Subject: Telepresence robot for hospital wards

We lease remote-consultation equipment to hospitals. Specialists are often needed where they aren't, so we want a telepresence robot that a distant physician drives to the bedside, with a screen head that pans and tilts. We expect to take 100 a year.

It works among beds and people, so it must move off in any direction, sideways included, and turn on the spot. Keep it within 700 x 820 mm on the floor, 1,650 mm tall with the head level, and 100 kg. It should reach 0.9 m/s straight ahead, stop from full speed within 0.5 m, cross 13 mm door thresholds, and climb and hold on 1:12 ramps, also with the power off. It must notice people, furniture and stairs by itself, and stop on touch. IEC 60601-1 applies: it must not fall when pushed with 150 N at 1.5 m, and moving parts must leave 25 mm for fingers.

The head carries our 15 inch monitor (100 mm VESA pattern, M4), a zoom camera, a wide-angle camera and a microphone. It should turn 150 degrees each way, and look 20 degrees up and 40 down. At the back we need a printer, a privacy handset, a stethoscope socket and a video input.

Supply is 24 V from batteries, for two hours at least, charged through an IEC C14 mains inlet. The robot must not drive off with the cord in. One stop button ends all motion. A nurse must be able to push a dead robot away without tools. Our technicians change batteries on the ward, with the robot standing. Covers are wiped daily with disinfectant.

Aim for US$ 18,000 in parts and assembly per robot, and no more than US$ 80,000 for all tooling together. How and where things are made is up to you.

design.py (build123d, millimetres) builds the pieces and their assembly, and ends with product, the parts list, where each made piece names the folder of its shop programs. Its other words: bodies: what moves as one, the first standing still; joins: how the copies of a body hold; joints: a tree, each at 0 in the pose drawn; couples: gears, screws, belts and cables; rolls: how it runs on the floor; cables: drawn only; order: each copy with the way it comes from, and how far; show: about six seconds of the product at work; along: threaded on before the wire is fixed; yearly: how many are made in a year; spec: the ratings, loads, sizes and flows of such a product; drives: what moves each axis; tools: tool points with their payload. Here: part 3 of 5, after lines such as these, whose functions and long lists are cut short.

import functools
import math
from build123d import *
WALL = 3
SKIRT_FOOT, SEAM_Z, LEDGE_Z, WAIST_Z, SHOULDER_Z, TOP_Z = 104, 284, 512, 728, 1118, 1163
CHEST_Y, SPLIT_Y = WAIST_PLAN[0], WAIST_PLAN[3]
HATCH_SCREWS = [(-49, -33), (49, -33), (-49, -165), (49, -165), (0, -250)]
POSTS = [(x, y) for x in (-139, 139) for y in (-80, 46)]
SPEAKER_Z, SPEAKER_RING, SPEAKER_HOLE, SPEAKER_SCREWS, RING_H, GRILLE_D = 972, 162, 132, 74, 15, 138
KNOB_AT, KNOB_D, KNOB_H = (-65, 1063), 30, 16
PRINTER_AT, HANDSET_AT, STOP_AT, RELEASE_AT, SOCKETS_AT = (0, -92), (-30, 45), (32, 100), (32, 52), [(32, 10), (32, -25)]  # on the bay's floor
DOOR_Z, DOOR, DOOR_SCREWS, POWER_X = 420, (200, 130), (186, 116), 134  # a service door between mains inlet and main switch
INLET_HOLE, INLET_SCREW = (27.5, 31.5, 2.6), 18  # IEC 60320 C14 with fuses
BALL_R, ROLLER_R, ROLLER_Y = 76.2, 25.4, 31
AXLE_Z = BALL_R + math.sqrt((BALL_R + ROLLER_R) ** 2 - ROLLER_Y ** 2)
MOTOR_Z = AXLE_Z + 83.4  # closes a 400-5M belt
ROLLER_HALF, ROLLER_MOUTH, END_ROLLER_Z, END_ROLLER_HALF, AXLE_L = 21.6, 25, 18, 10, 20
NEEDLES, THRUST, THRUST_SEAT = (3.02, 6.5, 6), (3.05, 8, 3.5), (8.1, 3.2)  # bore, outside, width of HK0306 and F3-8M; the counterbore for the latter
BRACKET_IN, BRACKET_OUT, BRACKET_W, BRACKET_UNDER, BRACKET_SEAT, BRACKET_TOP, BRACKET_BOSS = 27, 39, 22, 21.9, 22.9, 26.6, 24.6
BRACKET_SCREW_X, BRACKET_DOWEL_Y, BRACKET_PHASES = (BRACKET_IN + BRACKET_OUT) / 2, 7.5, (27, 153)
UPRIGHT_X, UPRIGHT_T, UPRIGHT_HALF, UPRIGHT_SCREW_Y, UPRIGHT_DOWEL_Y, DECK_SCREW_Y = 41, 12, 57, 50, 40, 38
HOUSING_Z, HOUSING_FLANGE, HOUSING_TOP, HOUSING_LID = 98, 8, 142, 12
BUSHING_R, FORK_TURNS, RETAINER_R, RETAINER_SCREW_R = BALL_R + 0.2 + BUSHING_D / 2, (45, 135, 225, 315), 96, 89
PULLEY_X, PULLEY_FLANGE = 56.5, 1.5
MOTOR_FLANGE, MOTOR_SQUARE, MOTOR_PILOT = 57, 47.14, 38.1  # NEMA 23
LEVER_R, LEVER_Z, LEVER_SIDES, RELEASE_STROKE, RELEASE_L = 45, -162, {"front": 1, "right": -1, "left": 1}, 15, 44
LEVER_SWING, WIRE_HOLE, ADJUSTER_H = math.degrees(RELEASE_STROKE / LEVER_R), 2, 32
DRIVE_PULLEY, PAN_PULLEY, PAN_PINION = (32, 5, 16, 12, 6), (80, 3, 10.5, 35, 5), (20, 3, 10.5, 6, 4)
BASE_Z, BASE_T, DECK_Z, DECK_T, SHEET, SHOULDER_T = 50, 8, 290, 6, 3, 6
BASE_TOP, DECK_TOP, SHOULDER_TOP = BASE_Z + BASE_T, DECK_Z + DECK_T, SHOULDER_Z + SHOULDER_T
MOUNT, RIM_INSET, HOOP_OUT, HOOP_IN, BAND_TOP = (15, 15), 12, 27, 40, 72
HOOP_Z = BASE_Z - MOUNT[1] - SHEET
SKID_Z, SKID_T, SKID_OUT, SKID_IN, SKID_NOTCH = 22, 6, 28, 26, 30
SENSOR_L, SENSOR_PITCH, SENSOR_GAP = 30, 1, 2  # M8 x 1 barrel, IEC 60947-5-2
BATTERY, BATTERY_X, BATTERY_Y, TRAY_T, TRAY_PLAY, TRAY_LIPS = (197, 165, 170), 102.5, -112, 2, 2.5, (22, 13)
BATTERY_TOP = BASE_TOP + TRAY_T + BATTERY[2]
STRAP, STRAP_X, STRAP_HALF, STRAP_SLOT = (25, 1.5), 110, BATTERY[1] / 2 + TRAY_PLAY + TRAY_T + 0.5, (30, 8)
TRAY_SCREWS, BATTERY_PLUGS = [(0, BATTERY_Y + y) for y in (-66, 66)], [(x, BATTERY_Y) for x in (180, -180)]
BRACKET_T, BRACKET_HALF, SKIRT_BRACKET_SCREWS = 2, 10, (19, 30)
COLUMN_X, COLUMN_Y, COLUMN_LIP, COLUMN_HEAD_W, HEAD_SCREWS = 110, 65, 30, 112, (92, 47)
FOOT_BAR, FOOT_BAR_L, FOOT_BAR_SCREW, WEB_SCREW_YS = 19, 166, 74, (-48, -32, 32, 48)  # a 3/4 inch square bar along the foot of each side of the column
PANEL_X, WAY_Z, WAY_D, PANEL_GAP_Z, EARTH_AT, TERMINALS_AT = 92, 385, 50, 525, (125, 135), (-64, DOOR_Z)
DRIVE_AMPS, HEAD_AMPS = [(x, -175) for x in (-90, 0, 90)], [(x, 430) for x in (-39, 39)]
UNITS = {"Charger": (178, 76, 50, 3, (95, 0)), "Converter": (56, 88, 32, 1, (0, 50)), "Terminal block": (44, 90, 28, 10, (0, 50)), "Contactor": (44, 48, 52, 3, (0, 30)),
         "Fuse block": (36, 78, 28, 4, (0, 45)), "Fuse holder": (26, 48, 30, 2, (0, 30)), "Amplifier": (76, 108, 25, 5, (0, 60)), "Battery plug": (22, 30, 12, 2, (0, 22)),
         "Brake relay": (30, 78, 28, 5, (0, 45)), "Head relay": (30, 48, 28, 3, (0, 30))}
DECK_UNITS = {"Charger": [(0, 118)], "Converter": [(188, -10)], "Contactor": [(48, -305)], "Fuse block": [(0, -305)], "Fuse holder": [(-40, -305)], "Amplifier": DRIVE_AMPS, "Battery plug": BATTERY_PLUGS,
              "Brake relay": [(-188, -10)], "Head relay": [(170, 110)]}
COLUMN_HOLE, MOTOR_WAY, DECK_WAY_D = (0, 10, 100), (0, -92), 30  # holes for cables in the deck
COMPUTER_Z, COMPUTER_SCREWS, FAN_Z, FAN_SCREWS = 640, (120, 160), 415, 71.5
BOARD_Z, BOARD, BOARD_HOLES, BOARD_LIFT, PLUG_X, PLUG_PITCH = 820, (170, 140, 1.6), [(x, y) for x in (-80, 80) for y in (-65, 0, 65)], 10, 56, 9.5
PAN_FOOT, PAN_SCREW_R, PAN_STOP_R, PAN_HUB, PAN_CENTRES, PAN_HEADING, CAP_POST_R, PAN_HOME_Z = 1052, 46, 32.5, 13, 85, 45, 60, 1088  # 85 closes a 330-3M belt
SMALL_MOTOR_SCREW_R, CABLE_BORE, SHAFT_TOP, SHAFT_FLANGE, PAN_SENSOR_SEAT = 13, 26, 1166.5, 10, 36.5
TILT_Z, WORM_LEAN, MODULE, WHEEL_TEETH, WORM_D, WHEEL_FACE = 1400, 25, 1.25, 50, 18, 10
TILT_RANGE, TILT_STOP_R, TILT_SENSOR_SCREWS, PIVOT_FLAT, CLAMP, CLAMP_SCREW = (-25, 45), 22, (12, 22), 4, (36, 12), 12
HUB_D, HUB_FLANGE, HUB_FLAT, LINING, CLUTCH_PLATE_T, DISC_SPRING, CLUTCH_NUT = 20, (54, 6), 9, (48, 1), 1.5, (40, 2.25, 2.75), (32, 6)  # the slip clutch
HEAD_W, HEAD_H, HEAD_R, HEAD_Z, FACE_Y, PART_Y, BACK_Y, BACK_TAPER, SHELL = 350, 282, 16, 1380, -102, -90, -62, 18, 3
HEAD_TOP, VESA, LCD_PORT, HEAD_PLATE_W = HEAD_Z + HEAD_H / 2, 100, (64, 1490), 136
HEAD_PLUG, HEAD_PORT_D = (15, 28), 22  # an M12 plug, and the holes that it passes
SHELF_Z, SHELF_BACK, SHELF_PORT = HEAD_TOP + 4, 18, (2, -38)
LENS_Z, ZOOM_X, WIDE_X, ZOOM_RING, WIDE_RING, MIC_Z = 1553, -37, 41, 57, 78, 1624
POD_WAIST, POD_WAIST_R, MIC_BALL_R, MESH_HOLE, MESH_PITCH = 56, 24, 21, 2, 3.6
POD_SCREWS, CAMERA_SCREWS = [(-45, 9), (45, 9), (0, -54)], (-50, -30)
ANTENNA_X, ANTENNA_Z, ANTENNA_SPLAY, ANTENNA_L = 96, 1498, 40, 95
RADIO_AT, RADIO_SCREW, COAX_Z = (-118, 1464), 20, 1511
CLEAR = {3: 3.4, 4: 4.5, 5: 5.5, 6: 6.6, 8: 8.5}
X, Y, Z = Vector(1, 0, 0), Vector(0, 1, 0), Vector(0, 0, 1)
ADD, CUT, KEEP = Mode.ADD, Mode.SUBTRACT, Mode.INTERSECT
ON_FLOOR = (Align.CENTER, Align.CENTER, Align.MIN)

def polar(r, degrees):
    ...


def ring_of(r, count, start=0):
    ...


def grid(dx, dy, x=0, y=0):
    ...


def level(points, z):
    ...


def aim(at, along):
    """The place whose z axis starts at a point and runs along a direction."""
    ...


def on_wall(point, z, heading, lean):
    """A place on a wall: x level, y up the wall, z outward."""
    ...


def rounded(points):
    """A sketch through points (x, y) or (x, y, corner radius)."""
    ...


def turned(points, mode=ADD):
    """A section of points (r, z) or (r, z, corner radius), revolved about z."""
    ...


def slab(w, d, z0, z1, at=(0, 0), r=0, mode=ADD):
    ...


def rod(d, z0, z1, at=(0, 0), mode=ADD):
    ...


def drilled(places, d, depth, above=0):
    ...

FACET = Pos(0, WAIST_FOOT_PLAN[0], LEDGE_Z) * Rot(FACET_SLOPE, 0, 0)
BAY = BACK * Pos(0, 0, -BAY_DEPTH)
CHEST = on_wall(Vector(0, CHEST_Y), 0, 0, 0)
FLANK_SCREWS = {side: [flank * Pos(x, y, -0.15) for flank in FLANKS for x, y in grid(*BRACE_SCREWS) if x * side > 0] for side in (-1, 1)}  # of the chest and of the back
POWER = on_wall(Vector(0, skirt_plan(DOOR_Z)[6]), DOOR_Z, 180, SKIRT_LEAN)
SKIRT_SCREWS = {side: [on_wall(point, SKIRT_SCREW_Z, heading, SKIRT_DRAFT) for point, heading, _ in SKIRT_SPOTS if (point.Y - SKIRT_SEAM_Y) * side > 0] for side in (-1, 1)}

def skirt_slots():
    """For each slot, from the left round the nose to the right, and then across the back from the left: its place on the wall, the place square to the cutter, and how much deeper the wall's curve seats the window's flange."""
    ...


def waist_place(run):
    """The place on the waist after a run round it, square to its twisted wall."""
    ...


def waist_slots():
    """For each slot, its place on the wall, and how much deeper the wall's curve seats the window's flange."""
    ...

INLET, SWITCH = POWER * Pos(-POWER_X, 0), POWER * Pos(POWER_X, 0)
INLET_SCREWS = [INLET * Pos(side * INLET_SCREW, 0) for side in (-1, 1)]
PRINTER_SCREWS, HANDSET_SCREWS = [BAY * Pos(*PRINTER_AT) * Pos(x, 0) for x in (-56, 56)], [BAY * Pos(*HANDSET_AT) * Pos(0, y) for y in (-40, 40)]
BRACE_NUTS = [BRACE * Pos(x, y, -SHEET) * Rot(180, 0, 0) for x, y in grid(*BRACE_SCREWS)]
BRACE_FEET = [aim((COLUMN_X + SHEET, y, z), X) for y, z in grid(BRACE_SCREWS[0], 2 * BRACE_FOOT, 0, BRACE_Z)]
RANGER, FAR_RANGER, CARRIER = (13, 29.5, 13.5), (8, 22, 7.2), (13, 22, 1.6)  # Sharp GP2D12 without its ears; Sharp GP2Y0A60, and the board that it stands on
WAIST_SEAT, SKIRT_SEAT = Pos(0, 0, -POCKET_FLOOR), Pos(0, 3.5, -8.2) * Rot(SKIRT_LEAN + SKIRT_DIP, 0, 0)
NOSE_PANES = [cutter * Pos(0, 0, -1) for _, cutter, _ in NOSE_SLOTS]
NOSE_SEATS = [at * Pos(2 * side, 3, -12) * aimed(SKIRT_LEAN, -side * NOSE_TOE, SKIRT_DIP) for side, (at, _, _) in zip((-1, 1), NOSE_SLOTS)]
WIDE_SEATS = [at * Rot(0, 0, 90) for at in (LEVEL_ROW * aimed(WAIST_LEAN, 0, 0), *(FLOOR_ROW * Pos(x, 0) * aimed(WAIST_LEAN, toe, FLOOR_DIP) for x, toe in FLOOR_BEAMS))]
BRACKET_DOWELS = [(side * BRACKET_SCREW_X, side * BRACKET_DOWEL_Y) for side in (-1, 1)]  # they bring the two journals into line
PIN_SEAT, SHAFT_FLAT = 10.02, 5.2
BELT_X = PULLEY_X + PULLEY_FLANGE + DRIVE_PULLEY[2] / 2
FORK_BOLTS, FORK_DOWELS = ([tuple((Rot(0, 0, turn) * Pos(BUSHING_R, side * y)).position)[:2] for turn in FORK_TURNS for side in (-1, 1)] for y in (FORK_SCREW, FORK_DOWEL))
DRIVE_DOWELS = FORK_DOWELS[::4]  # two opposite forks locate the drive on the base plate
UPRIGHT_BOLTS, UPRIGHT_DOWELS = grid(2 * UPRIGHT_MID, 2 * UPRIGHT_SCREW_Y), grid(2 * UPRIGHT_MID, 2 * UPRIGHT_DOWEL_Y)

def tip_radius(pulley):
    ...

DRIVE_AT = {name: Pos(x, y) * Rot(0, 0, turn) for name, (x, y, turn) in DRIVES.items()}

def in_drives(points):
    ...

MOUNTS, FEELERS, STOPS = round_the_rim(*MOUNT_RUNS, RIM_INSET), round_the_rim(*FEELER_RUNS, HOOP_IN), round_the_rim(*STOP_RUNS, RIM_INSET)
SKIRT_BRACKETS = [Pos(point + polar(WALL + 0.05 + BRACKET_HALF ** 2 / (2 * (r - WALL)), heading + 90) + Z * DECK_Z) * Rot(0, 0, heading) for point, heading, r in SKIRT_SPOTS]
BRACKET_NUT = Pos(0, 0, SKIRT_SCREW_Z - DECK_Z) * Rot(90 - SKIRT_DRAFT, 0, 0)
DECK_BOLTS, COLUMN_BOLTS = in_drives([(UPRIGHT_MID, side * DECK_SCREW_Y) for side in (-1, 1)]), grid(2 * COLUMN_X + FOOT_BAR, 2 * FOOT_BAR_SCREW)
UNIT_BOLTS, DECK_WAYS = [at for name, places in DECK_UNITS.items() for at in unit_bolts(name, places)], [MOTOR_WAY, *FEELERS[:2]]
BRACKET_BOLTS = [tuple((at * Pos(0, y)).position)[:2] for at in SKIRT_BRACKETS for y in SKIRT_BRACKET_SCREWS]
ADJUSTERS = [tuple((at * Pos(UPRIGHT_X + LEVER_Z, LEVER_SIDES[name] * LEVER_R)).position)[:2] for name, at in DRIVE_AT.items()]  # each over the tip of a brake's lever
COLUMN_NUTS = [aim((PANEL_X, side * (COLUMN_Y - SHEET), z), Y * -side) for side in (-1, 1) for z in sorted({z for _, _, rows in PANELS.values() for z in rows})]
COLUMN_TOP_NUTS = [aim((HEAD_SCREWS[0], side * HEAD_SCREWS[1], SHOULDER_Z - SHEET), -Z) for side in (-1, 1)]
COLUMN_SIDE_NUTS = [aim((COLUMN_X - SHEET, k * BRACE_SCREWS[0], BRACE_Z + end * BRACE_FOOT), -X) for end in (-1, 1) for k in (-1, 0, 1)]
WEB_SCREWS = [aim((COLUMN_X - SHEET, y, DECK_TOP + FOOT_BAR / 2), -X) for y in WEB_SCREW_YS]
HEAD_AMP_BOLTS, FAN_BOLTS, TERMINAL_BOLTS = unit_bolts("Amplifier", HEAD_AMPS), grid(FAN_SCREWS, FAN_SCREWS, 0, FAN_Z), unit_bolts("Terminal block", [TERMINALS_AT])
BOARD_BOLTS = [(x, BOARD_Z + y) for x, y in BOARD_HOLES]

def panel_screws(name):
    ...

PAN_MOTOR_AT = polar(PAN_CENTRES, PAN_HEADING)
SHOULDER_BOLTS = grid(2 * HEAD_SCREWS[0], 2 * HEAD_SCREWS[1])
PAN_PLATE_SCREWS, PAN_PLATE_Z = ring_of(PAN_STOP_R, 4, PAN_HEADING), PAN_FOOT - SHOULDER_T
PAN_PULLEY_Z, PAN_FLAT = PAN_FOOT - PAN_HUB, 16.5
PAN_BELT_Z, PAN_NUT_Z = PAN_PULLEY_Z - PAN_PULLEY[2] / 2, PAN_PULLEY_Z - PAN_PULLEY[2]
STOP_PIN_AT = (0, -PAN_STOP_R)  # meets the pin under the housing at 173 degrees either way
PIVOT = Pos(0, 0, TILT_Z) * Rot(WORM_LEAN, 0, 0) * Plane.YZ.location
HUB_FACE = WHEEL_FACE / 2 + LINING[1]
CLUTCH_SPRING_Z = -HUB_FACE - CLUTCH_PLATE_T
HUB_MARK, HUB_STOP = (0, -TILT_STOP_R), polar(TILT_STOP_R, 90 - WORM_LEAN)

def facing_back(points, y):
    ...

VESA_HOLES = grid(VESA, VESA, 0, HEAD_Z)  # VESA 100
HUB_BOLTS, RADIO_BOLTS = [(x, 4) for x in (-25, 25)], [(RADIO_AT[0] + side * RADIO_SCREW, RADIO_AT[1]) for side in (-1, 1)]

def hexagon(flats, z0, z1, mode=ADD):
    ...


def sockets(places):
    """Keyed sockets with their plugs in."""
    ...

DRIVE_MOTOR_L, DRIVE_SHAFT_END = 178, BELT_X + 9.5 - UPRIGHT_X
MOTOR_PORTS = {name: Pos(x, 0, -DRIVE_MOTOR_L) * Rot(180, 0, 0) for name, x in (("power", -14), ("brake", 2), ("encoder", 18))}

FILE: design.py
def make_drive_motor():
    """Flange, gearhead, motor with brush caps, brake, encoder; z = 0 is the mounting face."""
    with BuildPart() as p:
        turned([(6.1, 2), (MOTOR_PILOT / 2, 2), (MOTOR_PILOT / 2, 0), (28, 0), (28, -40), (30, -40), (30, -132), (27, -136), (27, -156), (0, -156), (0, -14), (6.1, -14)])
        slab(MOTOR_FLANGE, MOTOR_FLANGE, -10, 0, r=4)
        rod(12.2, -14, 0, mode=CUT)
        rod(46, -DRIVE_MOTOR_L, -156)
        slab(30, 40, -DRIVE_MOTOR_L, -156, (15, 0))
        with Locations((0, 0, -122)):
            Cylinder(6, 76, rotation=(0, 90, 0))
        drilled(level(grid(MOTOR_SQUARE, MOTOR_SQUARE), 0), 5, 10)
        sockets(MOTOR_PORTS.values())
    return p.part


LEVER_TIP = aim((LEVER_R, 0, LEVER_Z), Y)


def make_brake_lever():
    """Comes with the motor. Turned either way against the brake's own springs, its cams lift the armature; 15 N at the tip."""
    with BuildPart() as p:
        rod(60, -154, -150)
        slab(LEVER_R, 10, -154, -150, (LEVER_R / 2 + 5, 0))
        slab(10, 6, LEVER_Z - 4, -150, (LEVER_R, 0))
        rod(54.1, -154, -150, mode=CUT)
        drilled([LEVER_TIP], WIRE_HOLE, 3, 3)
    return p.part


def make_adjuster():
    """The hollow screw in which a Bowden cable's sheath ends; z = 0 is the deck's top."""
    with BuildPart() as p:
        rod(6, -DECK_T - 2, ADJUSTER_H)
        hexagon(8, ADJUSTER_H - 10, ADJUSTER_H)
        rod(WIRE_HOLE, -DECK_T - 2, ADJUSTER_H, mode=CUT)
    return p.part


RELEASE_WIRES, RELEASE_FLOOR = ring_of(5.5, 3, 90), 4 - RELEASE_L


def make_brake_release():
    """z = 0 bears on the outside of the panel; the three cables and the switch's lead leave its back."""
    stop = RELEASE_FLOOR + 4 + RELEASE_STROKE
    with BuildPart() as p:
        turned([(0, -RELEASE_L), (11, -RELEASE_L), (11, 0), (14, 0), (14, 4, 1), (4.05, 4), (4.05, stop), (8, stop), (8, RELEASE_FLOOR), (0, RELEASE_FLOOR)])
        drilled(level(RELEASE_WIRES, RELEASE_FLOOR), WIRE_HOLE, 4)
    return p.part


def make_release_handle():
    with BuildPart() as p:
        turned([(0, RELEASE_FLOOR), (7.95, RELEASE_FLOOR), (7.95, RELEASE_FLOOR + 4), (4, RELEASE_FLOOR + 4), (4, 20), (0, 20)])
        slab(48, 12, 20, 30, r=5)
    return p.part


def motor_shaft(d, inside, end, flat, at):
    turned([(0, -inside), (d / 2, -inside), (d / 2, end - 0.5), (d / 2 - 0.5, end), (0, end)])
    slab(d, 2, at - 4, end, (0, flat + 1), mode=CUT)


def make_drive_motor_shaft():
    with BuildPart() as p:
        motor_shaft(12, 14, DRIVE_SHAFT_END, SHAFT_FLAT, BELT_X - UPRIGHT_X)
    return p.part


HEAD_MOTOR_L = 92


def make_head_motor():
    with BuildPart() as p:
        turned([(3.05, 2), (8, 2), (8, 0), (16, 0), (16, -32), (14, -32), (14, -80), (12, -80), (12, -HEAD_MOTOR_L), (0, -HEAD_MOTOR_L), (0, -8), (3.05, -8)])
        drilled(level(ring_of(SMALL_MOTOR_SCREW_R, 4), 0), 3, 6)
    return p.part


def make_head_motor_shaft(end):
    with BuildPart() as p:
        motor_shaft(6, 8, end, 2.5, end - 7)
    return p.part


DRIVE_BELT = [(x, z, tip_radius(DRIVE_PULLEY)) for x, z in ((-ROLLER_Y, AXLE_Z), (ROLLER_Y, AXLE_Z), (0, MOTOR_Z))]
PAN_BELT = [(0, 0, tip_radius(PAN_PULLEY)), (*PAN_MOTOR_AT, tip_radius(PAN_PINION))]

def make_belt(wheels, width, thick):
    """Its back, round pulleys (x, y, tip radius); the teeth are left off."""
    with BuildPart() as p:
        for grow, mode in ((thick, ADD), (0.02, CUT)):
            rims = [(Vector(x, y), r + grow) for x, y, r in wheels]
            turns = [math.degrees(math.atan2((b - a).Y, (b - a).X) - math.acos((ra - rb) / (b - a).length)) for (a, ra), (b, rb) in zip(rims, rims[1:] + rims[:1])]
            arcs = [Edge.make_three_point_arc(*(c + polar(r, t) for t in (t0, t0 + (t1 - t0) % 360 / 2, t1))) for (c, r), t0, t1 in zip(rims, turns[-1:] + turns, turns)]
            extrude(Face(Wire([e for a, b in zip(arcs, arcs[1:] + arcs[:1]) for e in (a, Edge.make_line(a @ 1, b @ 0))])), width / 2, dir=Z, both=True, mode=mode)
    return p.part


def make_lock_nut():
    with BuildPart() as p:
        turned([(17.5, 0), (20.5, 0), (20.5, -0.6), (23, -0.6), (25, -2), (25, -7.5), (22, -7.5), (21, -11), (17.5, -11)])
        for x, y in ring_of(25, 4):
            slab(5, 5, -11, 0, (x, y), mode=CUT)
    return p.part


def make_clutch_nut():
    r, h = CLUTCH_NUT[0] / 2, CLUTCH_NUT[1]
    with BuildPart() as p:
        turned([(HUB_D / 2, 0), (r, 0), (r, 2 - h), (r - 3, -h), (HUB_D / 2, -h)])
        for at in ring_of(r, 4):
            slab(4, 4, -h, 0, at, mode=CUT)
    return p.part


def make_disc_spring():
    """As fitted: 0.5 of its 0.9 of cone is left."""
    (d, t, h), bore = DISC_SPRING, HUB_D / 2 + 0.2
    with BuildPart() as p:
        turned([(d / 2, 0), (d / 2, -t), (bore + 1, -h), (bore, -h), (bore, t - h), (d / 2 - 1, 0)])
    return p.part


COUPLING_TAPS = [aim((0, 9.5, z), Y) for z in (-5, 5)]


def make_coupling():
    with BuildPart() as p:
        turned([(3.01, -10), (9.5, -10), (9.5, 10), (4.01, 10), (4.01, 0), (3.01, 0)])
        drilled(COUPLING_TAPS, 3, 9.5)
    return p.part


def make_standoff():
    with BuildPart() as p:
        hexagon(8, 0, TOP_Z - WALL - SHOULDER_TOP)
        rod(4, -6, 0)
        drilled([Pos(0, 0, TOP_Z - WALL - SHOULDER_TOP)], 4, 10)
    return p.part


def make_rubber_mount():
    with BuildPart() as p:
        rod(MOUNT[0], -MOUNT[1], 0)
        rod(4, -MOUNT[1] - 10, 10)
    return p.part


def make_barrel_sensor():
    """Its lead leaves at z = 0."""
    with BuildPart() as p:
        rod(8, -SENSOR_L, 0)
    return p.part


FLAT_SENSOR = (10, 3.5, -5, 27)  # width, thickness, and its ends from the lens


def make_flat_sensor():
    """It looks along z, and its lead leaves the far end."""
    width, t, near, far = FLAT_SENSOR
    with BuildPart() as p:
        slab(width, far - near, 0, t, (0, (near + far) / 2), 1)
        drilled([Pos(0, y, t) for y in TILT_SENSOR_SCREWS], CLEAR[3], t)
    return p.part


def make_ranger():
    with BuildPart() as p:
        slab(RANGER[0], RANGER[1], -RANGER[2], 0, r=1.2)
        slab(9, 8, -RANGER[2] - 4, -RANGER[2])  # keyed socket
    return p.part


FAR_SOCKET = Pos(0, 0, -FAR_RANGER[2] - CARRIER[2] - 4) * Rot(180, 0, 0)


def make_far_ranger():
    with BuildPart() as p:
        slab(*FAR_RANGER[:2], -FAR_RANGER[2], 0, r=1)
        slab(*CARRIER[:2], -FAR_RANGER[2] - CARRIER[2], -FAR_RANGER[2])
        slab(8, 9, FAR_SOCKET.position.Z, -FAR_RANGER[2])  # keyed socket
    return p.part


BATTERY_POSTS, POST_D, POST_H, BOOT, PLUG_HANG = [(78, -60), (78, 60)], 14, 6, (26, 30, 16), 36


def make_battery():
    with BuildPart() as p:
        slab(*BATTERY[:2], 0, BATTERY[2], r=5)
        for at in BATTERY_POSTS:
            slab(44, 48, BATTERY[2] - POST_H, BATTERY[2], at, mode=CUT)
            rod(POST_D, BATTERY[2] - POST_H, BATTERY[2], at)
    return p.part


def make_terminal_boot():
    """Stretched over a post, it covers the lug too."""
    with BuildPart() as p:
        slab(*BOOT[:2], 0, BOOT[2], r=6)
        fillet(p.faces().sort_by(Axis.Z)[-1].edges(), 2)
        rod(POST_D - 0.5, 0, POST_H, mode=CUT)
    return p.part


def make_battery_strap():
    """Runs over the battery, down through the base plate and under it; its buckle faces the nose."""
    half = lambda t: [(STRAP_HALF + t, BASE_Z - t), (STRAP_HALF + t, BASE_TOP + TRAY_LIPS[0] + 2), (BATTERY[1] / 2 + t, BATTERY_TOP + t)]
    with BuildPart() as p:
        for t, mode in ((STRAP[1], ADD), (0, CUT)):
            extrude(Plane.YZ * rounded(half(t) + [(-y, z) for y, z in half(t)[::-1]]), STRAP[0] / 2, both=True, mode=mode)
        slab(STRAP[0] + 9, 10, 130, 185, (0, -STRAP_HALF - 2), 3)
    return p.part


COMPUTER = (150, 200, 56)
COMPUTER_PORTS = {name: aim((x, COMPUTER[1] / 2, row), Y) for row, ports in (
    (13, {"supply": -58, "head": -40, "screen": 40, "serial": 58}), (33, {"video": -50, "stethoscope": -28, "printer": 0, "handset": 28, "speaker": 50})) for name, x in ports.items()}


def unit_ports(name):
    """One column of sockets, or two where there are many."""
    _, _, h, count, _ = UNITS[name]
    columns = (-8, 8) if count > 6 else (0,)
    rows = count // len(columns)
    return [Pos(x, 15 * (k - (rows - 1) / 2), h) for k in range(rows) for x in columns]


def make_unit(name):
    """A cased unit on a 3 mm flange with two fixing holes. A battery's plug hangs through the deck, with the half on the battery's leads in it."""
    w, d, h, _, screws = UNITS[name]
    with BuildPart() as p:
        slab(w, d, -PLUG_HANG * (name == "Battery plug"), h, r=2)
        slab(max(w, 2 * screws[0] + 10), max(d, 2 * screws[1] + 10), 0, SHEET, r=2)
        drilled(level([screws, (-screws[0], -screws[1])], SHEET), CLEAR[4], SHEET)
        sockets(unit_ports(name))
    return p.part


def make_computer():
    with BuildPart() as p:
        slab(*COMPUTER[:2], 0, COMPUTER[2] - 10, r=4)
        for k in range(-5, 6):
            slab(3, COMPUTER[1] - 10, COMPUTER[2] - 10, COMPUTER[2], (13 * k, 0))
        drilled([at * Rot(180, 0, 0) for at in level(grid(*COMPUTER_SCREWS), 0)], 4, 8)
        sockets(COMPUTER_PORTS.values())
    return p.part


def make_fan():
    with BuildPart() as p:
        slab(80, 80, 0, 25, r=4)
        turned([(16, 0), (38, 0), (38, 25), (16, 25)], CUT)
        slab(78, 5, 0, 3)
        slab(5, 78, 0, 3)
        drilled(level(grid(FAN_SCREWS, FAN_SCREWS), 25), CLEAR[4], 25)
    return p.part


def make_speaker():
    """A 6.5 inch unit; z = 0 is the front of its rim."""
    with BuildPart() as p:
        turned([(0, -14), (10, -15), (17, -21), (48, -5), (53, -1), (58, -1), (62, -4), (62, 0), (80, 0), (80, -3), (64, -3), (34, -32), (34, -52), (0, -52)])
        drilled(level(ring_of(SPEAKER_SCREWS, 4), 0), CLEAR[4], 3)
    return p.part


def make_potentiometer():
    """z = 0 bears on the inside of the panel."""
    with BuildPart() as p:
        turned([(0, -12), (10, -12), (10, 0), (4, 0), (4, 7), (3.03, 7), (3.03, -4), (0, -4)])
    return p.part


def make_potentiometer_shaft():
    with BuildPart() as p:
        motor_shaft(6, 4, 16.5, 2.5, 12)
    return p.part


def make_panel_part(head, height, thread, depth):
    """A round button, switch or socket; z = 0 bears on the outside of the panel. Its contact block is drawn no wider than its thread"""
    with BuildPart() as p:
        turned([(0, -depth), (thread / 2, -depth), (thread / 2, 0), (thread / 2 + 3, 0), (thread / 2 + 3, height * 0.45), (head / 2, height * 0.55), (head / 2, height, height / 4), (0, height)])
    return p.part


def make_inlet():
    with BuildPart() as p:
        slab(INLET_HOLE[0] - 0.5, INLET_HOLE[1] - 0.5, -25, 0, r=3)
        slab(44, 34, 0, 3, r=6)
        extrude(Pos(0, 5, 3) * rounded([(-12, -8, 2), (12, -8, 2), (12, 3), (7, 8), (-7, 8), (-12, 3)]), 17, dir=-Z, mode=CUT)
        drilled([Pos(side * INLET_SCREW, 0, 3) for side in (-1, 1)], CLEAR[3], 3)
    return p.part


def make_printer():
    with BuildPart() as p:
        slab(100, 62, -42, 0, r=3)
        slab(122, 76, 0, 12, r=6)
        slab(62, 3, 4, 12, (0, 18), mode=CUT)
        drilled([aim((x, 0, 0), -Z) for x in (-56, 56)], 3, 7)
    return p.part


def make_handset():
    with BuildPart() as p:
        slab(46, 110, 0, 12, r=8)
        extrude(Plane.YZ * rounded([(-84, 4, 4), (-56, 4, 4), (-50, 12), (50, 12), (56, 4, 4), (84, 4, 4), (82, 28, 14), (0, 38, 200), (-82, 28, 14)]), 21, both=True)
        drilled([aim((0, y, 0), -Z) for y in (-40, 40)], 3, 7)
    return p.part


def make_screen():
    """A 15 inch open-frame monitor: panel, and electronics with VESA 100 holes and one socket, with its plug in."""
    with BuildPart() as p:
        slab(326, 14, HEAD_Z - 125, HEAD_Z + 125, (0, FACE_Y + SHELL + 7.2))
        slab(160, BACK_Y - FACE_Y - 2 * SHELL - SHEET - 1, HEAD_Z - 80, HEAD_Z + 124, (0, (BACK_Y + FACE_Y - SHEET + 1) / 2))
        drilled(facing_back(VESA_HOLES, BACK_Y - SHELL - SHEET), 4, 8)
        with Locations(*facing_back([LCD_PORT], BACK_Y - SHELL - SHEET)):
            Cylinder(HEAD_PLUG[0] / 2, HEAD_PLUG[1], align=ON_FLOOR)
    return p.part


CAMERA_BACK = -14


def make_camera():
    """A block camera; its origin lies on the shelf, under the lens axis."""
    with BuildPart() as p:
        extrude(Plane.XZ.offset(-CAMERA_BACK) * rounded([(-23, 0), (23, 0), (23, 49, 12), (-23, 49, 12)]), 80, dir=-Y)
        with Locations(aim((0, CAMERA_BACK - 80, LENS_Z - SHELF_Z), -Y)):
            Cylinder(16, 6, align=ON_FLOOR)
        drilled([aim((0, y, 0), -Z) for y in CAMERA_SCREWS], 3, 6)
    return p.part


HUB, RADIO = (64, 18, 24), (56, 28, 14)
HUB_PLUG, HUB_PLUG_L = aim((SHELF_PORT[0], -HUB[1] / 2, 15), -Y), 16


def make_head_hub():
    with BuildPart() as p:
        slab(*HUB[:2], 0, HUB[2], r=2)
        with Locations(HUB_PLUG):
            Cylinder(HEAD_PLUG[0] / 2, HUB_PLUG_L, align=ON_FLOOR)
        drilled([aim((x, 0, 0), -Z) for x, _ in HUB_BOLTS], 3, 6)
    return p.part


def make_radio():
    """z = 0 bears on the inside of the shell, and its socket reaches through."""
    with BuildPart() as p:
        slab(*RADIO[:2], -RADIO[2], 0, r=3)
        rod(HEAD_PLUG[0], 0, HUB_PLUG_L)
        drilled([Pos(side * RADIO_SCREW, 0) for side in (-1, 1)], 3, 7)
    return p.part


def make_lens(d):
    with BuildPart() as p:
        with BuildSketch(Plane.XZ):
            with BuildLine():
                Polyline((0, 2 + d / 14), (0, 0), (d / 2, 0), (d / 2, 2))
                TangentArc((0, 2 + d / 14), (d / 2, 2), tangent=(1, 0))
            make_face()
        revolve(axis=Axis.Z)
    return p.part


def make_microphone():
    """z runs forward from the fin's face: body in its rubber sleeve, a collar, and the mesh ball with its seam band."""
    with BuildPart() as p:
        turned([(0, -30), (11, -30), (11, 0), (14.5, 0), (14.5, 20), (16.5, 21), (16.5, 36, 1), (0, 36)])
        with Locations((0, 0, 45)):
            Sphere(MIC_BALL_R)
            Cylinder(MIC_BALL_R + 0.4, 3)
        rows = [math.degrees(k * MESH_PITCH / MIC_BALL_R) for k in range(1, 9)]
        counts = [int(2 * math.pi * polar(MIC_BALL_R, a)[1] / MESH_PITCH) for a in rows]
        drilled([Pos(0, 0, 45) * Rot(0, 0, 360 * (k + 0.5) / n) * Rot(0, a, 0) * Pos(0, 0, MIC_BALL_R) for a, n in zip(rows, counts) for k in range(n)], MESH_HOLE, 1, 1)
    return p.part


def make_antenna():
    """z = 0 bears on the shell; the rod stands along y from its swivel."""
    with BuildPart() as p:
        turned([(0, -8), (3, -8), (3, 0), (6, 0), (6, 18, 4), (0, 18)])
        revolve(Pos(0, 0, 10) * rounded([(0, 0), (5.2, 0), (4.8, 30), (3, ANTENNA_L, 2.5), (0, ANTENNA_L)]), Axis((0, 0, 10), Y))
    return p.part


# ---------------------------------------------------------------- where each copy stands, what it moves with, and in which order it goes in
PLACES, BODIES, JOINS, JOINTS, COUPLES, DRIVEN, SCREWS, GROUPS = {}, {"base": []}, [], [], [], [], {}, []
HERE, FLIP = Location(), Rot(180, 0, 0)
KINDS = {"Cap screw": "ISO4762", "Button screw": "ISO7380", "Flat screw": "ISO10642", "Set screw": "ISO4026", "Stud": "ROD", "Tapping screw": "TAPPING"}
BEARINGS = {"6001": (12, 17.1, 28, 8), "626": (6, 10.2, 19, 6), "608": (8, 12.5, 22, 7), "6907": (35, 42, 55, 10)}  # bore, inner ring, outside, width


def put(name, at=HERE, body="base"):
    PLACES.setdefault(name, []).append(at)
    copy = f"{name}-{len(PLACES[name])}"
    BODIES.setdefault(body, []).append(copy)
    return copy


def way(at, local=Z):
    return [round(v, 6) for v in (at * Pos(local)).position - at.position]


def spot(at, *local):
    return [round(v, 3) for v in (at * Pos(*local or (0, 0, 0))).position]


def step(copies, side=Z, travel=40, **more):
    return {"put": [copies] if isinstance(copies, str) else list(copies), "from": list(side), "travel": travel, **more}


def group(name, steps):
    GROUPS.append({"group": name, "steps": steps})
    return "@" + name


def each(name, places, travel, body="base", host=None, join=None, local=Z):
    """Puts copies in along their own z axes; those that come from one side share a step."""
    sides = {}
    for at in places:
        sides.setdefault(tuple(way(at, local)), []).append(copy := put(name, at, body))
        if join:
            JOINS.append([copy, host, join])
    return [step(copies, side, travel) for side, copies in sides.items()]


def screws(kind, d, length, places, body="base"):
    name = f"{kind} {'' if kind == 'Tapping screw' else 'M'}{d}x{length}"
    SCREWS[name] = (KINDS[kind], d, length)
    return each(name, places, length + 2, body)


def bearing(size, at, inner, outer):
    """Both rings, each on its body and pressed on or in its copy: (body, copy)."""
    rings = [put(f"Bearing {size} {ring}", at, body) for ring, (body, _) in (("inner", inner), ("outer", outer))]
    JOINS.extend([ring, host, "press"] for ring, (_, host) in zip(rings, (inner, outer)))
    return rings


def pins(name, places, travel, body, hosts, local=Z):
    """Pins that are pressed into two copies."""
    steps = each(name, places, travel, body, hosts[0], "press", local)
    JOINS.extend([copy, hosts[1], "press"] for s in steps for copy in s["put"])
    return steps


def hinge(name, on, at, local=Z, **more):
    JOINTS.append({"name": name, "type": "hinge", "on": on, "moves": name, "at": spot(at), "axis": way(at, local), **more})


def on_panel(face, points, z=0, turn=HERE):
    return [face * Pos(x, y, z) * turn for x, y in points]


ALONG_X = Plane.YZ.location  # z along x, y up


def bracket_half(name, k, side):
    """A bracket plate with its end roller. Gives the plate, and its group."""
    barrel, pin = f"{name} end roller {k + 1}", side * aim((0, 0, END_ROLLER_Z), Y)
    hinge(barrel, name, pin)
    cheek_plate, roller, ends = put("Bracket plate", side, name), put("End roller", pin, barrel), (pin, pin * FLIP)
    floor = END_ROLLER_HALF - THRUST_SEAT[1]
    fitted = each("Needle bearing", [end * Pos(0, 0, floor - 0.3 - NEEDLES[2]) for end in ends], 11, barrel, roller, "press")
    fitted += each("Thrust bearing", [end * Pos(0, 0, floor + 0.05) for end in ends], 5, name)  # its washers and cage are drawn as one ring
    steps = [step(cheek_plate), step(group(barrel, [step(roller), *fitted]), way(side), 20), *each("Dowel 3x24", [pin * Pos(0, 0, -12)], 26, name, cheek_plate, "glue")]
    return cheek_plate, group(f"{name} plate {k + 1}", steps)


def roller_bracket(name, at, ends):
    """One transmission roller in its bracket; ends are the end plate and the motor plate. Gives its group, and the roller."""
    roller_body, sides = f"{name} roller", (at, at * FLIP)
    hinge(name, "base", at, X)
    hinge(roller_body, name, at)
    halves = [bracket_half(name, k, side) for k, side in enumerate(sides)]
    roller, axle = put("Primary roller", at, roller_body), put(f"Dowel 6x{AXLE_L}", at * Pos(0, 0, -AXLE_L / 2), name)
    JOINS.extend([axle, cheek_plate, "press"] for cheek_plate, _ in halves)
    first, second = (step(bearing("626", side * Pos(0, 0, 1), (name, axle), (roller_body, roller)), way(side), 25) for side in sides)
    # The first bearing goes on the axle by its inner ring and into the roller by its outer one, the second by both at once: no press force passes the balls.
    steps = [step(roller), step(group(f"{name} axle", [step(axle), first]), way(at), 35), second]
    steps += [step(half, way(side), 25) for (_, half), side in zip(halves, sides)]
    for side, pin_name, upright_plate, dowel in zip((at * Rot(0, 180, 0), at), ("Idle pin", "Drive pin"), ends, BRACKET_DOWELS):
        axis = side * Rot(0, 90, 0)
        end = put("Bracket end", side * Pos(BRACKET_SCREW_X, 0, 0), name)
        stub = [step(end), *each(pin_name, [axis], 15, name, end, "press")]
        pin = stub[-1]["put"][0]
        if pin_name == "Drive pin":
            stub += pins("Spring pin 3x22", [side * aim((BRACKET_SCREW_X, -BRACKET_W / 2, 0), Y)], 24, name, (end, pin))
        stub.append(step(bearing("6001", axis * Pos(0, 0, UPRIGHT_X), (name, pin), ("base", upright_plate)), way(axis), 36))
        steps.append(step(group(f"{name} {pin_name.lower()}", stub), way(axis), 15))
        for (cheek_plate, _), face in zip(halves, sides):
            steps += pins("Dowel 3x10", [face * Pos(*dowel, BRACKET_TOP - 10)], 12, name, (cheek_plate, end))
    steps += screws("Flat screw", 4, 12, [side * Pos(x, 0, BRACKET_TOP) for side in sides for x in (-BRACKET_SCREW_X, BRACKET_SCREW_X)], name)
    return group(name, steps), roller


def ball_drive(side, at):
    out, inward, ball = way(at, X), way(at, -X), f"{side} ball"
    face = at * ALONG_X
    ends = [put("End plate", at * Rot(0, 0, 180) * ALONG_X * Pos(0, 0, UPRIGHT_X)), put("Motor plate", face * Pos(0, 0, UPRIGHT_X))]
    hinge(ball, "base", at * Pos(0, 0, BALL_R), X)
    ball_copy = put("Drive ball", at * Pos(0, 0, BALL_R), ball)
    steps, belting, pulleys = [step(ends[1])], [], []
    for k, (y, phase) in enumerate(zip((ROLLER_Y, -ROLLER_Y), BRACKET_PHASES)):
        name, centre = f"{side} bracket {k + 1}", at * Pos(0, y, AXLE_Z) * Rot(phase, 0, 0)
        bracket, roller = roller_bracket(name, centre, ends)
        steps.append(step(bracket, inward, 40))
        hub = centre * Rot(0, 90, 0) * Pos(0, 0, PULLEY_X + PULLEY_FLANGE)
        pulleys.append(put("Drive pulley", hub, name))
        belting += [step(pulleys[-1], out, 22), *screws("Set screw", DRIVE_PULLEY[4], 16, [hub * aim((0, SHAFT_FLAT + 16, DRIVE_PULLEY[2] / 2), Y)], name)]
        if k == 0:
            COUPLES.append({"follows": name, "drive": ball, "between": [roller, ball_copy], "friction": True, "planet": True})
    housing = put("Ball housing", at)
    dowels = [put("Dowel 4x16", at * Pos(x, y, HOUSING_TOP - 9)) for x, y in UPRIGHT_DOWELS]
    JOINS.extend([dowel, housing, "press"] for dowel in dowels)
    steps += [step(ends[0], inward, 15), step(group(f"{side} housing", [step(housing), step(dowels, Z, 12)]), -Z, 15)]
    steps += screws("Cap screw", 6, 25, [at * Pos(x, y, HOUSING_TOP - HOUSING_LID) * FLIP for x, y in UPRIGHT_BOLTS])
    mount, rotor = face * Pos(0, MOTOR_Z, UPRIGHT_X), f"{side} motor"
    hinge(rotor, "base", mount)
    motor, hand = [put("Drive motor", mount), put("Drive motor shaft", mount, rotor)], LEVER_SIDES[side]
    hinge(f"{side} brake lever", "base", mount * Pos(0, 0, LEVER_Z), Z * hand)
    lever = put("Brake lever", mount * Rot(0, 0, 90 - hand * (90 + LEVER_SWING / 2)), f"{side} brake lever")
    COUPLES.append({"follows": f"{side} brake lever", "drive": "brake release", "ratio": LEVER_SWING / RELEASE_STROKE, "cable": True})
    steps += [step(motor + [lever], inward, 40), *screws("Cap screw", 5, 20, [mount * Pos(x, y, UPRIGHT_T) for x, y in grid(MOTOR_SQUARE, MOTOR_SQUARE)]), *belting]
    hub = face * Pos(0, MOTOR_Z, BELT_X + DRIVE_PULLEY[2] / 2) * Rot(0, 180, 0)
    pulley, belt = put("Drive pulley", hub, rotor), put("Drive belt", face * Pos(0, 0, BELT_X))
    steps += [step(pulley, out, 22), *screws("Set screw", DRIVE_PULLEY[4], 16, [hub * aim((0, SHAFT_FLAT + 16, DRIVE_PULLEY[2] / 2), Y)], rotor), {"put": [belt], "in_place": "wound"}]  # an endless belt, slipped on while slack
    COUPLES.extend({"follows": follower, "drive": f"{side} bracket 1", "between": [copy, pulleys[0]], "belt": belt} for follower, copy in ((f"{side} bracket 2", pulleys[1]), (rotor, pulley)))
    # 150 W at 3,500 rpm is 0.41 N m; through 10:1 and 3:1 at 70% that is 8.6 N m and 700 degrees a second at the ball. The rollers slip at about 15 N m
    # The brake's 0.3 N m is 9 N m at the ball. Two balls then hold 204 N: 110 kg on a slope of 11 degrees, or a stop from 1.04 m/s in 0.34 m, with the 50 ms that relay and brakes take
    DRIVEN.append({"joint": ball, "by": motor, "rated": 8, "peak": 15, "speed": 680, "brake": True})
    locating = []
    for k, turn in enumerate(FORK_TURNS):
        name, centre = f"{side} bushing {k + 1}", at * Rot(0, 0, turn) * Pos(BUSHING_R, 0, BALL_R) * Rot(0, 0, 90)
        hinge(name, "base", centre, X)
        fork = put("Bushing fork", centre)
        fitted = [step(fork), step(put("Bushing roller", centre * ALONG_X, name), -Z, 32), *each("Dowel 6x45", [centre * ALONG_X * Pos(0, 0, -22.5)], 58, "base", fork, "press")]
        fitted += pins("Dowel 3x10", on_panel(at, FORK_DOWELS[2 * k:2 * k + 2], HOUSING_Z - 5), 8, "base", (fork, housing))
        steps.append(step(group(name, fitted), -Z, 12))
        if FORK_DOWELS[2 * k] in DRIVE_DOWELS:
            locating += pins("Dowel 3x10", on_panel(at, [FORK_DOWELS[2 * k]], BASE_TOP - 5), 8, "base", ("Base plate-1", fork))
    return locating + [step(ball_copy, Z, 70), step(group(f"{side} drive", steps), Z, 100), *screws("Cap screw", 5, 55, on_panel(at, FORK_BOLTS, HOUSING_Z + HOUSING_FLANGE))]


def under(points, z):
    return [at * FLIP for at in level(points, z)]


def underside():
    """What hangs under the base plate goes on while that is still a bare plate on the bench."""
    steps = [step(put("Base plate", Pos(0, 0, BASE_Z)))] + each("Rubber mount", level(MOUNTS, BASE_Z), 12, local=-Z)
    steps += each("Optical sensor", level(FEELERS, HOOP_Z + SHEET + SENSOR_GAP + SENSOR_L), 25) + each("Thin nut M8x1", level(FEELERS, BASE_TOP), 12)
    hoop = put("Bumper hoop", Pos(0, 0, HOOP_Z))
    frame = [step(hoop), *each("Bumper band", [Pos(0, 0, HOOP_Z + SHEET)], 10, "base", hoop, "weld")]
    steps += [step(group("bumper frame", frame), -Z, 50), *each("Nylon nut M4", under(MOUNTS, HOOP_Z), 10)]
    steps += each("Bumper stop", level(STOPS, 0), 25, local=-Z) + each("Skid ring", [Pos(0, 0, SKID_Z)], 10, local=-Z) + screws("Flat screw", 8, 40, under(STOPS, SKID_Z))
    return steps + each("Retainer ring", DRIVE_AT.values(), 35, local=-Z) + screws("Button screw", 4, 12, under(in_drives(ring_of(RETAINER_SCREW_R, 4)), BASE_Z - 6))


def chassis():
    steps = underside() + [step(put("Battery tray", Pos(0, BATTERY_Y, BASE_TOP))), *screws("Button screw", 4, 10, level(TRAY_SCREWS, BASE_TOP + TRAY_T))]
    steps += [s for side, at in DRIVE_AT.items() for s in ball_drive(side, at)]
    deck = [step(put("Deck", Pos(0, 0, DECK_Z)))]
    for k, at in enumerate(SKIRT_BRACKETS):
        bracket = put("Skirt bracket", at)
        deck.append(step(group(f"skirt bracket {k + 1}", [step(bracket), *each("Clinch nut M4", [at * BRACKET_NUT * Pos(0, 0, -BRACKET_T) * FLIP], 4, "base", bracket, "press")]), -Z, 10))
    deck += each(f"Cable bush {DECK_WAY_D}", level(DECK_WAYS, DECK_TOP), 10, "base", "Deck-1", "press")
    deck += each("Thin nut M6", level(ADJUSTERS, DECK_TOP), 10) + each("Cable adjuster", level(ADJUSTERS, DECK_TOP), 14)
    deck += screws("Button screw", 4, 8, under(BRACKET_BOLTS, DECK_Z - BRACKET_T)) + each("Cover post", level(POSTS, DECK_TOP), 10) + screws("Button screw", 5, 16, under(POSTS, DECK_Z))
    return steps + [step(group("deck", deck), Z, 40), *screws("Cap screw", 6, 16, level(DECK_BOLTS, DECK_TOP))]


def batteries_and_skirts():
    """Last on and first off, with the robot standing: the batteries slide in from the sides with their leads on and their posts covered, and the bumper goes over the skirts."""
    steps = []
    for side in (1, -1):
        at = Pos(side * BATTERY_X, BATTERY_Y, BASE_TOP + TRAY_T) * Rot(0, 0, 90 - 90 * side)
        battery = put("Battery", at)
        pack = [step(battery), *each("Terminal boot", on_panel(at, BATTERY_POSTS, BATTERY[2] - POST_H), 10, "base", battery, "press")]
        strap = put("Battery strap", Pos(side * STRAP_X, BATTERY_Y, 0))
        JOINS.extend([strap, host, "tie"] for host in (battery, "Base plate-1"))
        steps += [{"put": [group(f"battery {battery[-1]}", pack)], "path": [[0, 0, TRAY_LIPS[1] - TRAY_T + 2], [side * 290, 0, 0]]}, {"put": [strap], "in_place": "tied"}]
    for side, name, travel in ((-1, "Lower skirt", 600), (1, "Back skirt", 140)):
        steps += [step(put(name), Y * side, travel), *screws("Button screw", 4, 8, SKIRT_SCREWS[side])]
    bumper = put("Bumper")
    JOINS.append([bumper, "Bumper hoop-1", "snap"])
    return steps + [step(bumper, Z, 1650)]


def deck_units():
    units = [put(name, Pos(*at, DECK_TOP)) for name, places in DECK_UNITS.items() for at in places]
    return [step(units + [put("Earth terminal", Pos(*EARTH_AT, DECK_TOP))], Z, 50), *screws("Button screw", 4, 8, level(UNIT_BOLTS, DECK_TOP + SHEET)), *screws("Button screw", 4, 6, [Pos(*EARTH_AT, DECK_TOP + 1)])]


# the inner faces of the panels: x across, y up, z into the column
FRONT_PANEL, REAR_PANEL = on_wall(Vector(0, -COLUMN_Y), 0, 180, 0), on_wall(Vector(0, COLUMN_Y), 0, 0, 0)
OUTWARD = Rot(0, 180, 0)


def fastened(face, name):
    return screws("Button screw", 4, 10, on_panel(face, panel_screws(name), -SHEET, FLIP))


def column():
    steps = []
    for k, at in enumerate((HERE, Rot(0, 0, 180))):
        side, nuts = put("Column side", at), [at * nut for nut in COLUMN_NUTS] + [at * nut for nut in COLUMN_SIDE_NUTS if (at * nut).position.Y < 1]
        fitted = each("Clinch nut M4", nuts, 4, "base", side, "press") + each("Clinch nut M5", [at * nut for nut in COLUMN_TOP_NUTS], 4, "base", side, "press")
        fitted += each(f"Cable bush {WAY_D}", [at * aim((COLUMN_X, 0, WAY_Z), X)], 6, "base", side, "press")
        fitted += each("Foot bar", [at * Pos(COLUMN_X + FOOT_BAR / 2, 0, DECK_TOP)], 10, local=X) + screws("Cap screw", 6, 16, [at * screw for screw in WEB_SCREWS])
        steps += [step(group(f"column side {k + 1}", [step(side), *fitted]))]
    return steps + screws("Cap screw", 6, 25, level(COLUMN_BOLTS, DECK_TOP + FOOT_BAR))


def low_panels():
    front, rear = put("Front panel", FRONT_PANEL * Pos(0, 0, -SHEET)), put("Rear panel", REAR_PANEL * Pos(0, 0, -SHEET))
    fitted = [step(front), *each("Clinch nut M4", on_panel(FRONT_PANEL, HEAD_AMP_BOLTS, -SHEET, FLIP), 4, "base", front, "press"), *each("Amplifier", on_panel(FRONT_PANEL, HEAD_AMPS), 10)]
    steps = [step(group("front panel", fitted + screws("Button screw", 4, 8, on_panel(FRONT_PANEL, HEAD_AMP_BOLTS, SHEET))), -Y, 40), *fastened(FRONT_PANEL, "low")]
    fitted = [step(rear), *each("Clinch nut M4", on_panel(REAR_PANEL, FAN_BOLTS + TERMINAL_BOLTS), 4, "base", rear, "press")]
    fitted += each("Terminal block", on_panel(REAR_PANEL, [TERMINALS_AT], -SHEET, OUTWARD), 10) + screws("Button screw", 4, 10, on_panel(REAR_PANEL, TERMINAL_BOLTS, -2 * SHEET, FLIP))
    fitted += each("Fan", on_panel(REAR_PANEL, [(0, FAN_Z)], -SHEET, FLIP), 10) + screws("Button screw", 4, 30, on_panel(REAR_PANEL, FAN_BOLTS, -SHEET - 25, FLIP))
    return steps + [{"put": [group("rear panel", fitted)], "path": [[0, 8, 0], [0, 0, 20], [0, 60, 0]]}, *fastened(REAR_PANEL, "low")]


def lowered(name, steps, side):
    """A carrier goes in through the open torso, and down into the waist."""
    return {"put": [group(name, steps)], "path": [[0, 0, 205], [0, side * 75, 0]]}


def computer():
    fitted = [step(put("Computer carrier", REAR_PANEL * Pos(0, 0, -SHEET))), *each("Computer", on_panel(REAR_PANEL, [(0, COMPUTER_Z)]), 10)]
    fitted += screws("Button screw", 4, 8, on_panel(REAR_PANEL, grid(*COMPUTER_SCREWS, 0, COMPUTER_Z), -SHEET, FLIP))
    return [lowered("computer", fitted, 1), *fastened(REAR_PANEL, "computer")]

def motion_board():
    """Its sockets face the chest, above the waist."""
    carrier = put("Board carrier", FRONT_PANEL * Pos(0, 0, -SHEET))
    fitted = [step(carrier), *each("Board standoff", on_panel(FRONT_PANEL, BOARD_BOLTS, 0, OUTWARD), 12, "base", carrier, "press", -Z), *each("Motion board", on_panel(FRONT_PANEL, [(0, BOARD_Z)], -BOARD_LIFT, OUTWARD), 10)]
    return [lowered("motion board", fitted + screws("Button screw", 3, 8, on_panel(FRONT_PANEL, BOARD_BOLTS, -BOARD_LIFT - BOARD[2], OUTWARD)), -1), *fastened(FRONT_PANEL, "board")]


def cups(cover, name, slots, ranger, seat_at):
    steps = []
    for at, sunk in slots:
        at = at * Pos(0, 0, -0.08 - sunk)
        steps += each(name, [at], 8, "base", cover, "glue", -Z)
        steps += each(ranger, [at * seat_at], 20, "base", steps[-1]["put"][0], "glue", -Z)
    return steps


def racked(cover, name, at, seats, panes):
    """A rack with its rangers goes in from behind, and the panes from outside."""
    rack = put(f"{name} rack", at)
    JOINS.append([rack, cover, "glue"])
    fitted = [step(rack), *each("Far ranger", [at * seat_at for seat_at in seats], 20, "base", rack, "glue", -Z)]
    return [step(group(f"{name.lower()} rack", fitted), Y, 30), *each(f"{name} window", panes, 8, "base", cover, "glue")]


def panel_part(name, nut, at):
    return each(name, [at], 45) + each(nut, [at * Pos(0, 0, -WALL) * FLIP], 40)


def lower_covers():
    skirt, waist = put("Upper skirt"), put("Waist cover")
    fitted = [step(skirt), *each("Door frame", [POWER * Pos(0, 0, -WALL)], 30, "base", skirt, "glue", -Z), *each("Hatch frame", [FACET * Pos(0, 0, -WALL)], 10, "base", skirt, "glue", -Z), *each("Hatch", [FACET], 10)]
    fitted += screws("Button screw", 3, 6, on_panel(FACET, HATCH_SCREWS)) + panel_part("Main switch", "Panel nut M22", SWITCH)
    slots = [(at, sunk) for at, _, sunk in skirt_slots()]
    fitted += cups(skirt, "Skirt window", slots[:9], "Far ranger", SKIRT_SEAT) + racked(skirt, "Nose", HERE, NOSE_SEATS, NOSE_PANES) + cups(skirt, "Skirt window", slots[11:], "Far ranger", SKIRT_SEAT)
    fitted += each("Mains inlet", [INLET], 30) + screws("Button screw", 3, 12, [at * Pos(0, 0, 3) for at in INLET_SCREWS]) + each("Nylon nut M3", [at * Pos(0, 0, -WALL) * Rot(180, 0, 30) for at in INLET_SCREWS], 10)
    steps = [step(group("upper skirt", fitted), Z, 840), *screws("Stud", 5, 25, level(POSTS, LEDGE_Z + 11)), *each("Cover post", level(POSTS, LEDGE_Z), 15)]
    steps += each("Door", [POWER], 10) + screws("Button screw", 3, 6, on_panel(POWER, grid(*DOOR_SCREWS)))
    wide = waist_place(0)
    fitted = [step(waist), *cups(waist, "Sensor window", waist_slots(), "Infrared ranger", WAIST_SEAT), *racked(waist, "Wide", wide, WIDE_SEATS, [wide])]
    return steps + [step(group("waist", fitted), Z, 610), *screws("Button screw", 5, 12, level(POSTS, WAIST_Z))]


SPEAKER, KNOB = CHEST * Pos(0, SPEAKER_Z), CHEST * Pos(*KNOB_AT)


def chest():
    cover, ring = put("Chest cover"), put("Speaker ring", SPEAKER)
    steps = [step(cover), step(ring, -Y), *each("Grille", [SPEAKER * Pos(0, 0, RING_H - 1.5)], 5, "base", ring, "glue"), step(put("Speaker", SPEAKER * Pos(0, 0, -WALL)), Y)]
    steps += screws("Tapping screw", 3.5, 13, on_panel(SPEAKER, ring_of(SPEAKER_SCREWS, 4), -WALL - 3, FLIP))
    inside, dial = KNOB * Pos(0, 0, -WALL), KNOB * Pos(0, 0, 0.6)
    hinge("volume", "base", KNOB, range=[-135, 135], holds_by=["Volume control-1", "Volume control shaft-1"])
    steps += [step([put("Volume control", inside), put("Volume control shaft", inside * Rot(0, 0, 180), "volume")], Y, 22), *each("Panel nut M8", [KNOB], 15), *each("Knob", [dial], 15, "volume")]
    steps += screws("Set screw", 3, 10, [dial * aim((0, -12.5, 8.5), -Y)], "volume")
    return [step(group("chest", steps), -Y, 130), *screws("Button screw", 4, 10, FLANK_SCREWS[-1])]


def cover_brackets():
    steps = []
    for k, at in enumerate(Pos(0, SPLIT_Y) * Rot(0, 0, turn) for turn in (0, 180)):
        bracket = put("Cover bracket", at)
        fitted = [step(bracket), *each("Clinch nut M4", [at * nut for nut in BRACE_NUTS], 4, "base", bracket, "press")]
        steps += [step(group(f"cover bracket {k + 1}", fitted), way(at, X), 20), *screws("Button screw", 4, 10, [at * foot for foot in BRACE_FEET])]
    return steps


def pan_drive():
    """Gives the steps of the unit; the shaft, which comes down with the neck; and the steps that then follow through the open back."""
    top, housing, shaft = put("Shoulder plate", Pos(0, 0, SHOULDER_Z)), put("Pan housing"), put("Pan shaft", HERE, "pan")
    hinge("pan", "base", Pos(0, 0, TOP_Z), range=[-170, 170])
    upper, lower = (bearing("6907", Pos(0, 0, z), ("pan", shaft), ("base", housing)) for z in (SHOULDER_TOP - 10, PAN_FOOT))
    down, motor_plate = Rot(0, 180, 0), put("Pan plate", Pos(0, 0, PAN_PLATE_Z) * Rot(0, 0, PAN_HEADING))
    steps = [step(top), step(housing, -Z, 10), *screws("Button screw", 5, 16, level(ring_of(PAN_SCREW_R, 4), SHOULDER_TOP)), step(upper, Z, 15), step(lower, -Z, 15), step(motor_plate, -Z, 10)]
    steps += each("Spring pin 4x16", [Pos(0, PAN_STOP_R, PAN_PLATE_Z - 5)], 14, "base", motor_plate, "press", -Z) + screws("Flat screw", 4, 12, under(PAN_PLATE_SCREWS, PAN_PLATE_Z))
    mount = Pos(*PAN_MOTOR_AT, PAN_FOOT) * down
    hinge("pan motor", "base", mount)
    motor, hub, pulley = [put("Pan motor", mount), put("Pan motor shaft", mount, "pan motor")], Pos(*PAN_MOTOR_AT, PAN_NUT_Z), put("Pan pulley", Pos(0, 0, PAN_PULLEY_Z) * down, "pan")
    pinion, belt = put("Pan pinion", hub, "pan motor"), put("Pan belt", Pos(0, 0, PAN_BELT_Z))
    steps += [step(motor, Z, 100), *screws("Button screw", 3, 10, on_panel(mount, ring_of(SMALL_MOTOR_SCREW_R, 4), SHOULDER_T)), *each("Optical sensor", [aim((0, 17.5 + SENSOR_GAP + SENSOR_L, PAN_HOME_Z), Y)], 22)]
    steps += each("Thin nut M8x1", [aim((0, PAN_SENSOR_SEAT, PAN_HOME_Z), Y)], 16) + [step(pinion, -Z, 15), *screws("Set screw", PAN_PINION[4], 5, [hub * aim((0, 7.5, PAN_PINION[2] / 2), Y)], "pan motor")]
    steps += each("Cap standoff", level(ring_of(CAP_POST_R, 4), SHOULDER_TOP), 10)
    belting = [step(group("pan pulley", [step(pulley), *each("Spring pin 4x16", [Pos(*STOP_PIN_AT, PAN_PLATE_Z - 16.5)], 14, "pan", pulley, "press")]), -Z, 40), step(put("Lock nut", Pos(0, 0, PAN_NUT_Z), "pan"), -Z, 15)]
    belting += [*screws("Set screw", PAN_PULLEY[4], 16, [aim((0, PAN_FLAT + 16, PAN_BELT_Z), Y)], "pan"), {"put": [belt], "in_place": "wound"}]  # an endless belt, slipped on while slack
    COUPLES.append({"follows": "pan motor", "drive": "pan", "between": [pinion, pulley], "belt": belt})
    # 20 W at 4,000 rpm is 0.048 N m; through 25:1 and 4:1 at 70% that is 3.3 N m and 240 degrees a second
    DRIVEN.append({"joint": "pan", "by": motor, "rated": 3, "peak": 7, "speed": 90, "brake": False})
    return [step(group("pan drive", steps), Z, 110), *screws("Button screw", 5, 12, level(SHOULDER_BOLTS, SHOULDER_TOP))], shaft, belting


def back():
    steps = [step(put("Back cover")), *each("Printer", [BAY * Pos(*PRINTER_AT)], 50), *each("Handset", [BAY * Pos(*HANDSET_AT)], 30)]
    steps += screws("Button screw", 3, 8, [at * Pos(0, 0, -WALL) * FLIP for at in PRINTER_SCREWS + HANDSET_SCREWS])
    release = BAY * Pos(*RELEASE_AT)
    pull = [put("Brake release", release), put("Release handle", release, "brake release")]
    hinge("brake release", "base", release, type="slide", range=[0, RELEASE_STROKE], holds_by=pull)
    steps += panel_part("Stop button", "Panel nut M22", BAY * Pos(*STOP_AT)) + [step(pull, way(BAY), 50), *each("Panel nut M22", [release * Pos(0, 0, -WALL) * FLIP], 45)]
    for name, at in zip(("Stethoscope socket", "Video socket"), SOCKETS_AT):
        steps += panel_part(name, "Panel nut M8", BAY * Pos(*at))
    return [step(group("back", steps), Y, 130), *screws("Button screw", 4, 10, FLANK_SCREWS[1])]


def clutch(pin):
    """The worm wheel on the pivot pin. Gives the steps, and the wheel."""
    hub, wheel = put("Clutch hub", PIVOT, "tilt"), put("Worm wheel", PIVOT, "tilt")
    steps = [step(pin), step(hub, X, 85), *pins("Spring pin 5x18", [PIVOT * aim((-9, 0, 0), X)], 22, "tilt", (hub, pin)), *each("Spring pin 6x18", [PIVOT * Pos(*HUB_STOP, HUB_FACE)], 10, "tilt", hub, "press")]
    stack = [put("Clutch lining", PIVOT * Pos(0, 0, WHEEL_FACE / 2), "tilt"), wheel]
    stack += [put(name, PIVOT * Pos(0, 0, z), "tilt") for name, z in (("Clutch lining", -HUB_FACE), ("Clutch plate", CLUTCH_SPRING_Z), ("Disc spring", CLUTCH_SPRING_Z), ("Clutch nut", CLUTCH_SPRING_Z - DISC_SPRING[2]))]
    return steps + [step(copy, -X, 75) for copy in stack], wheel
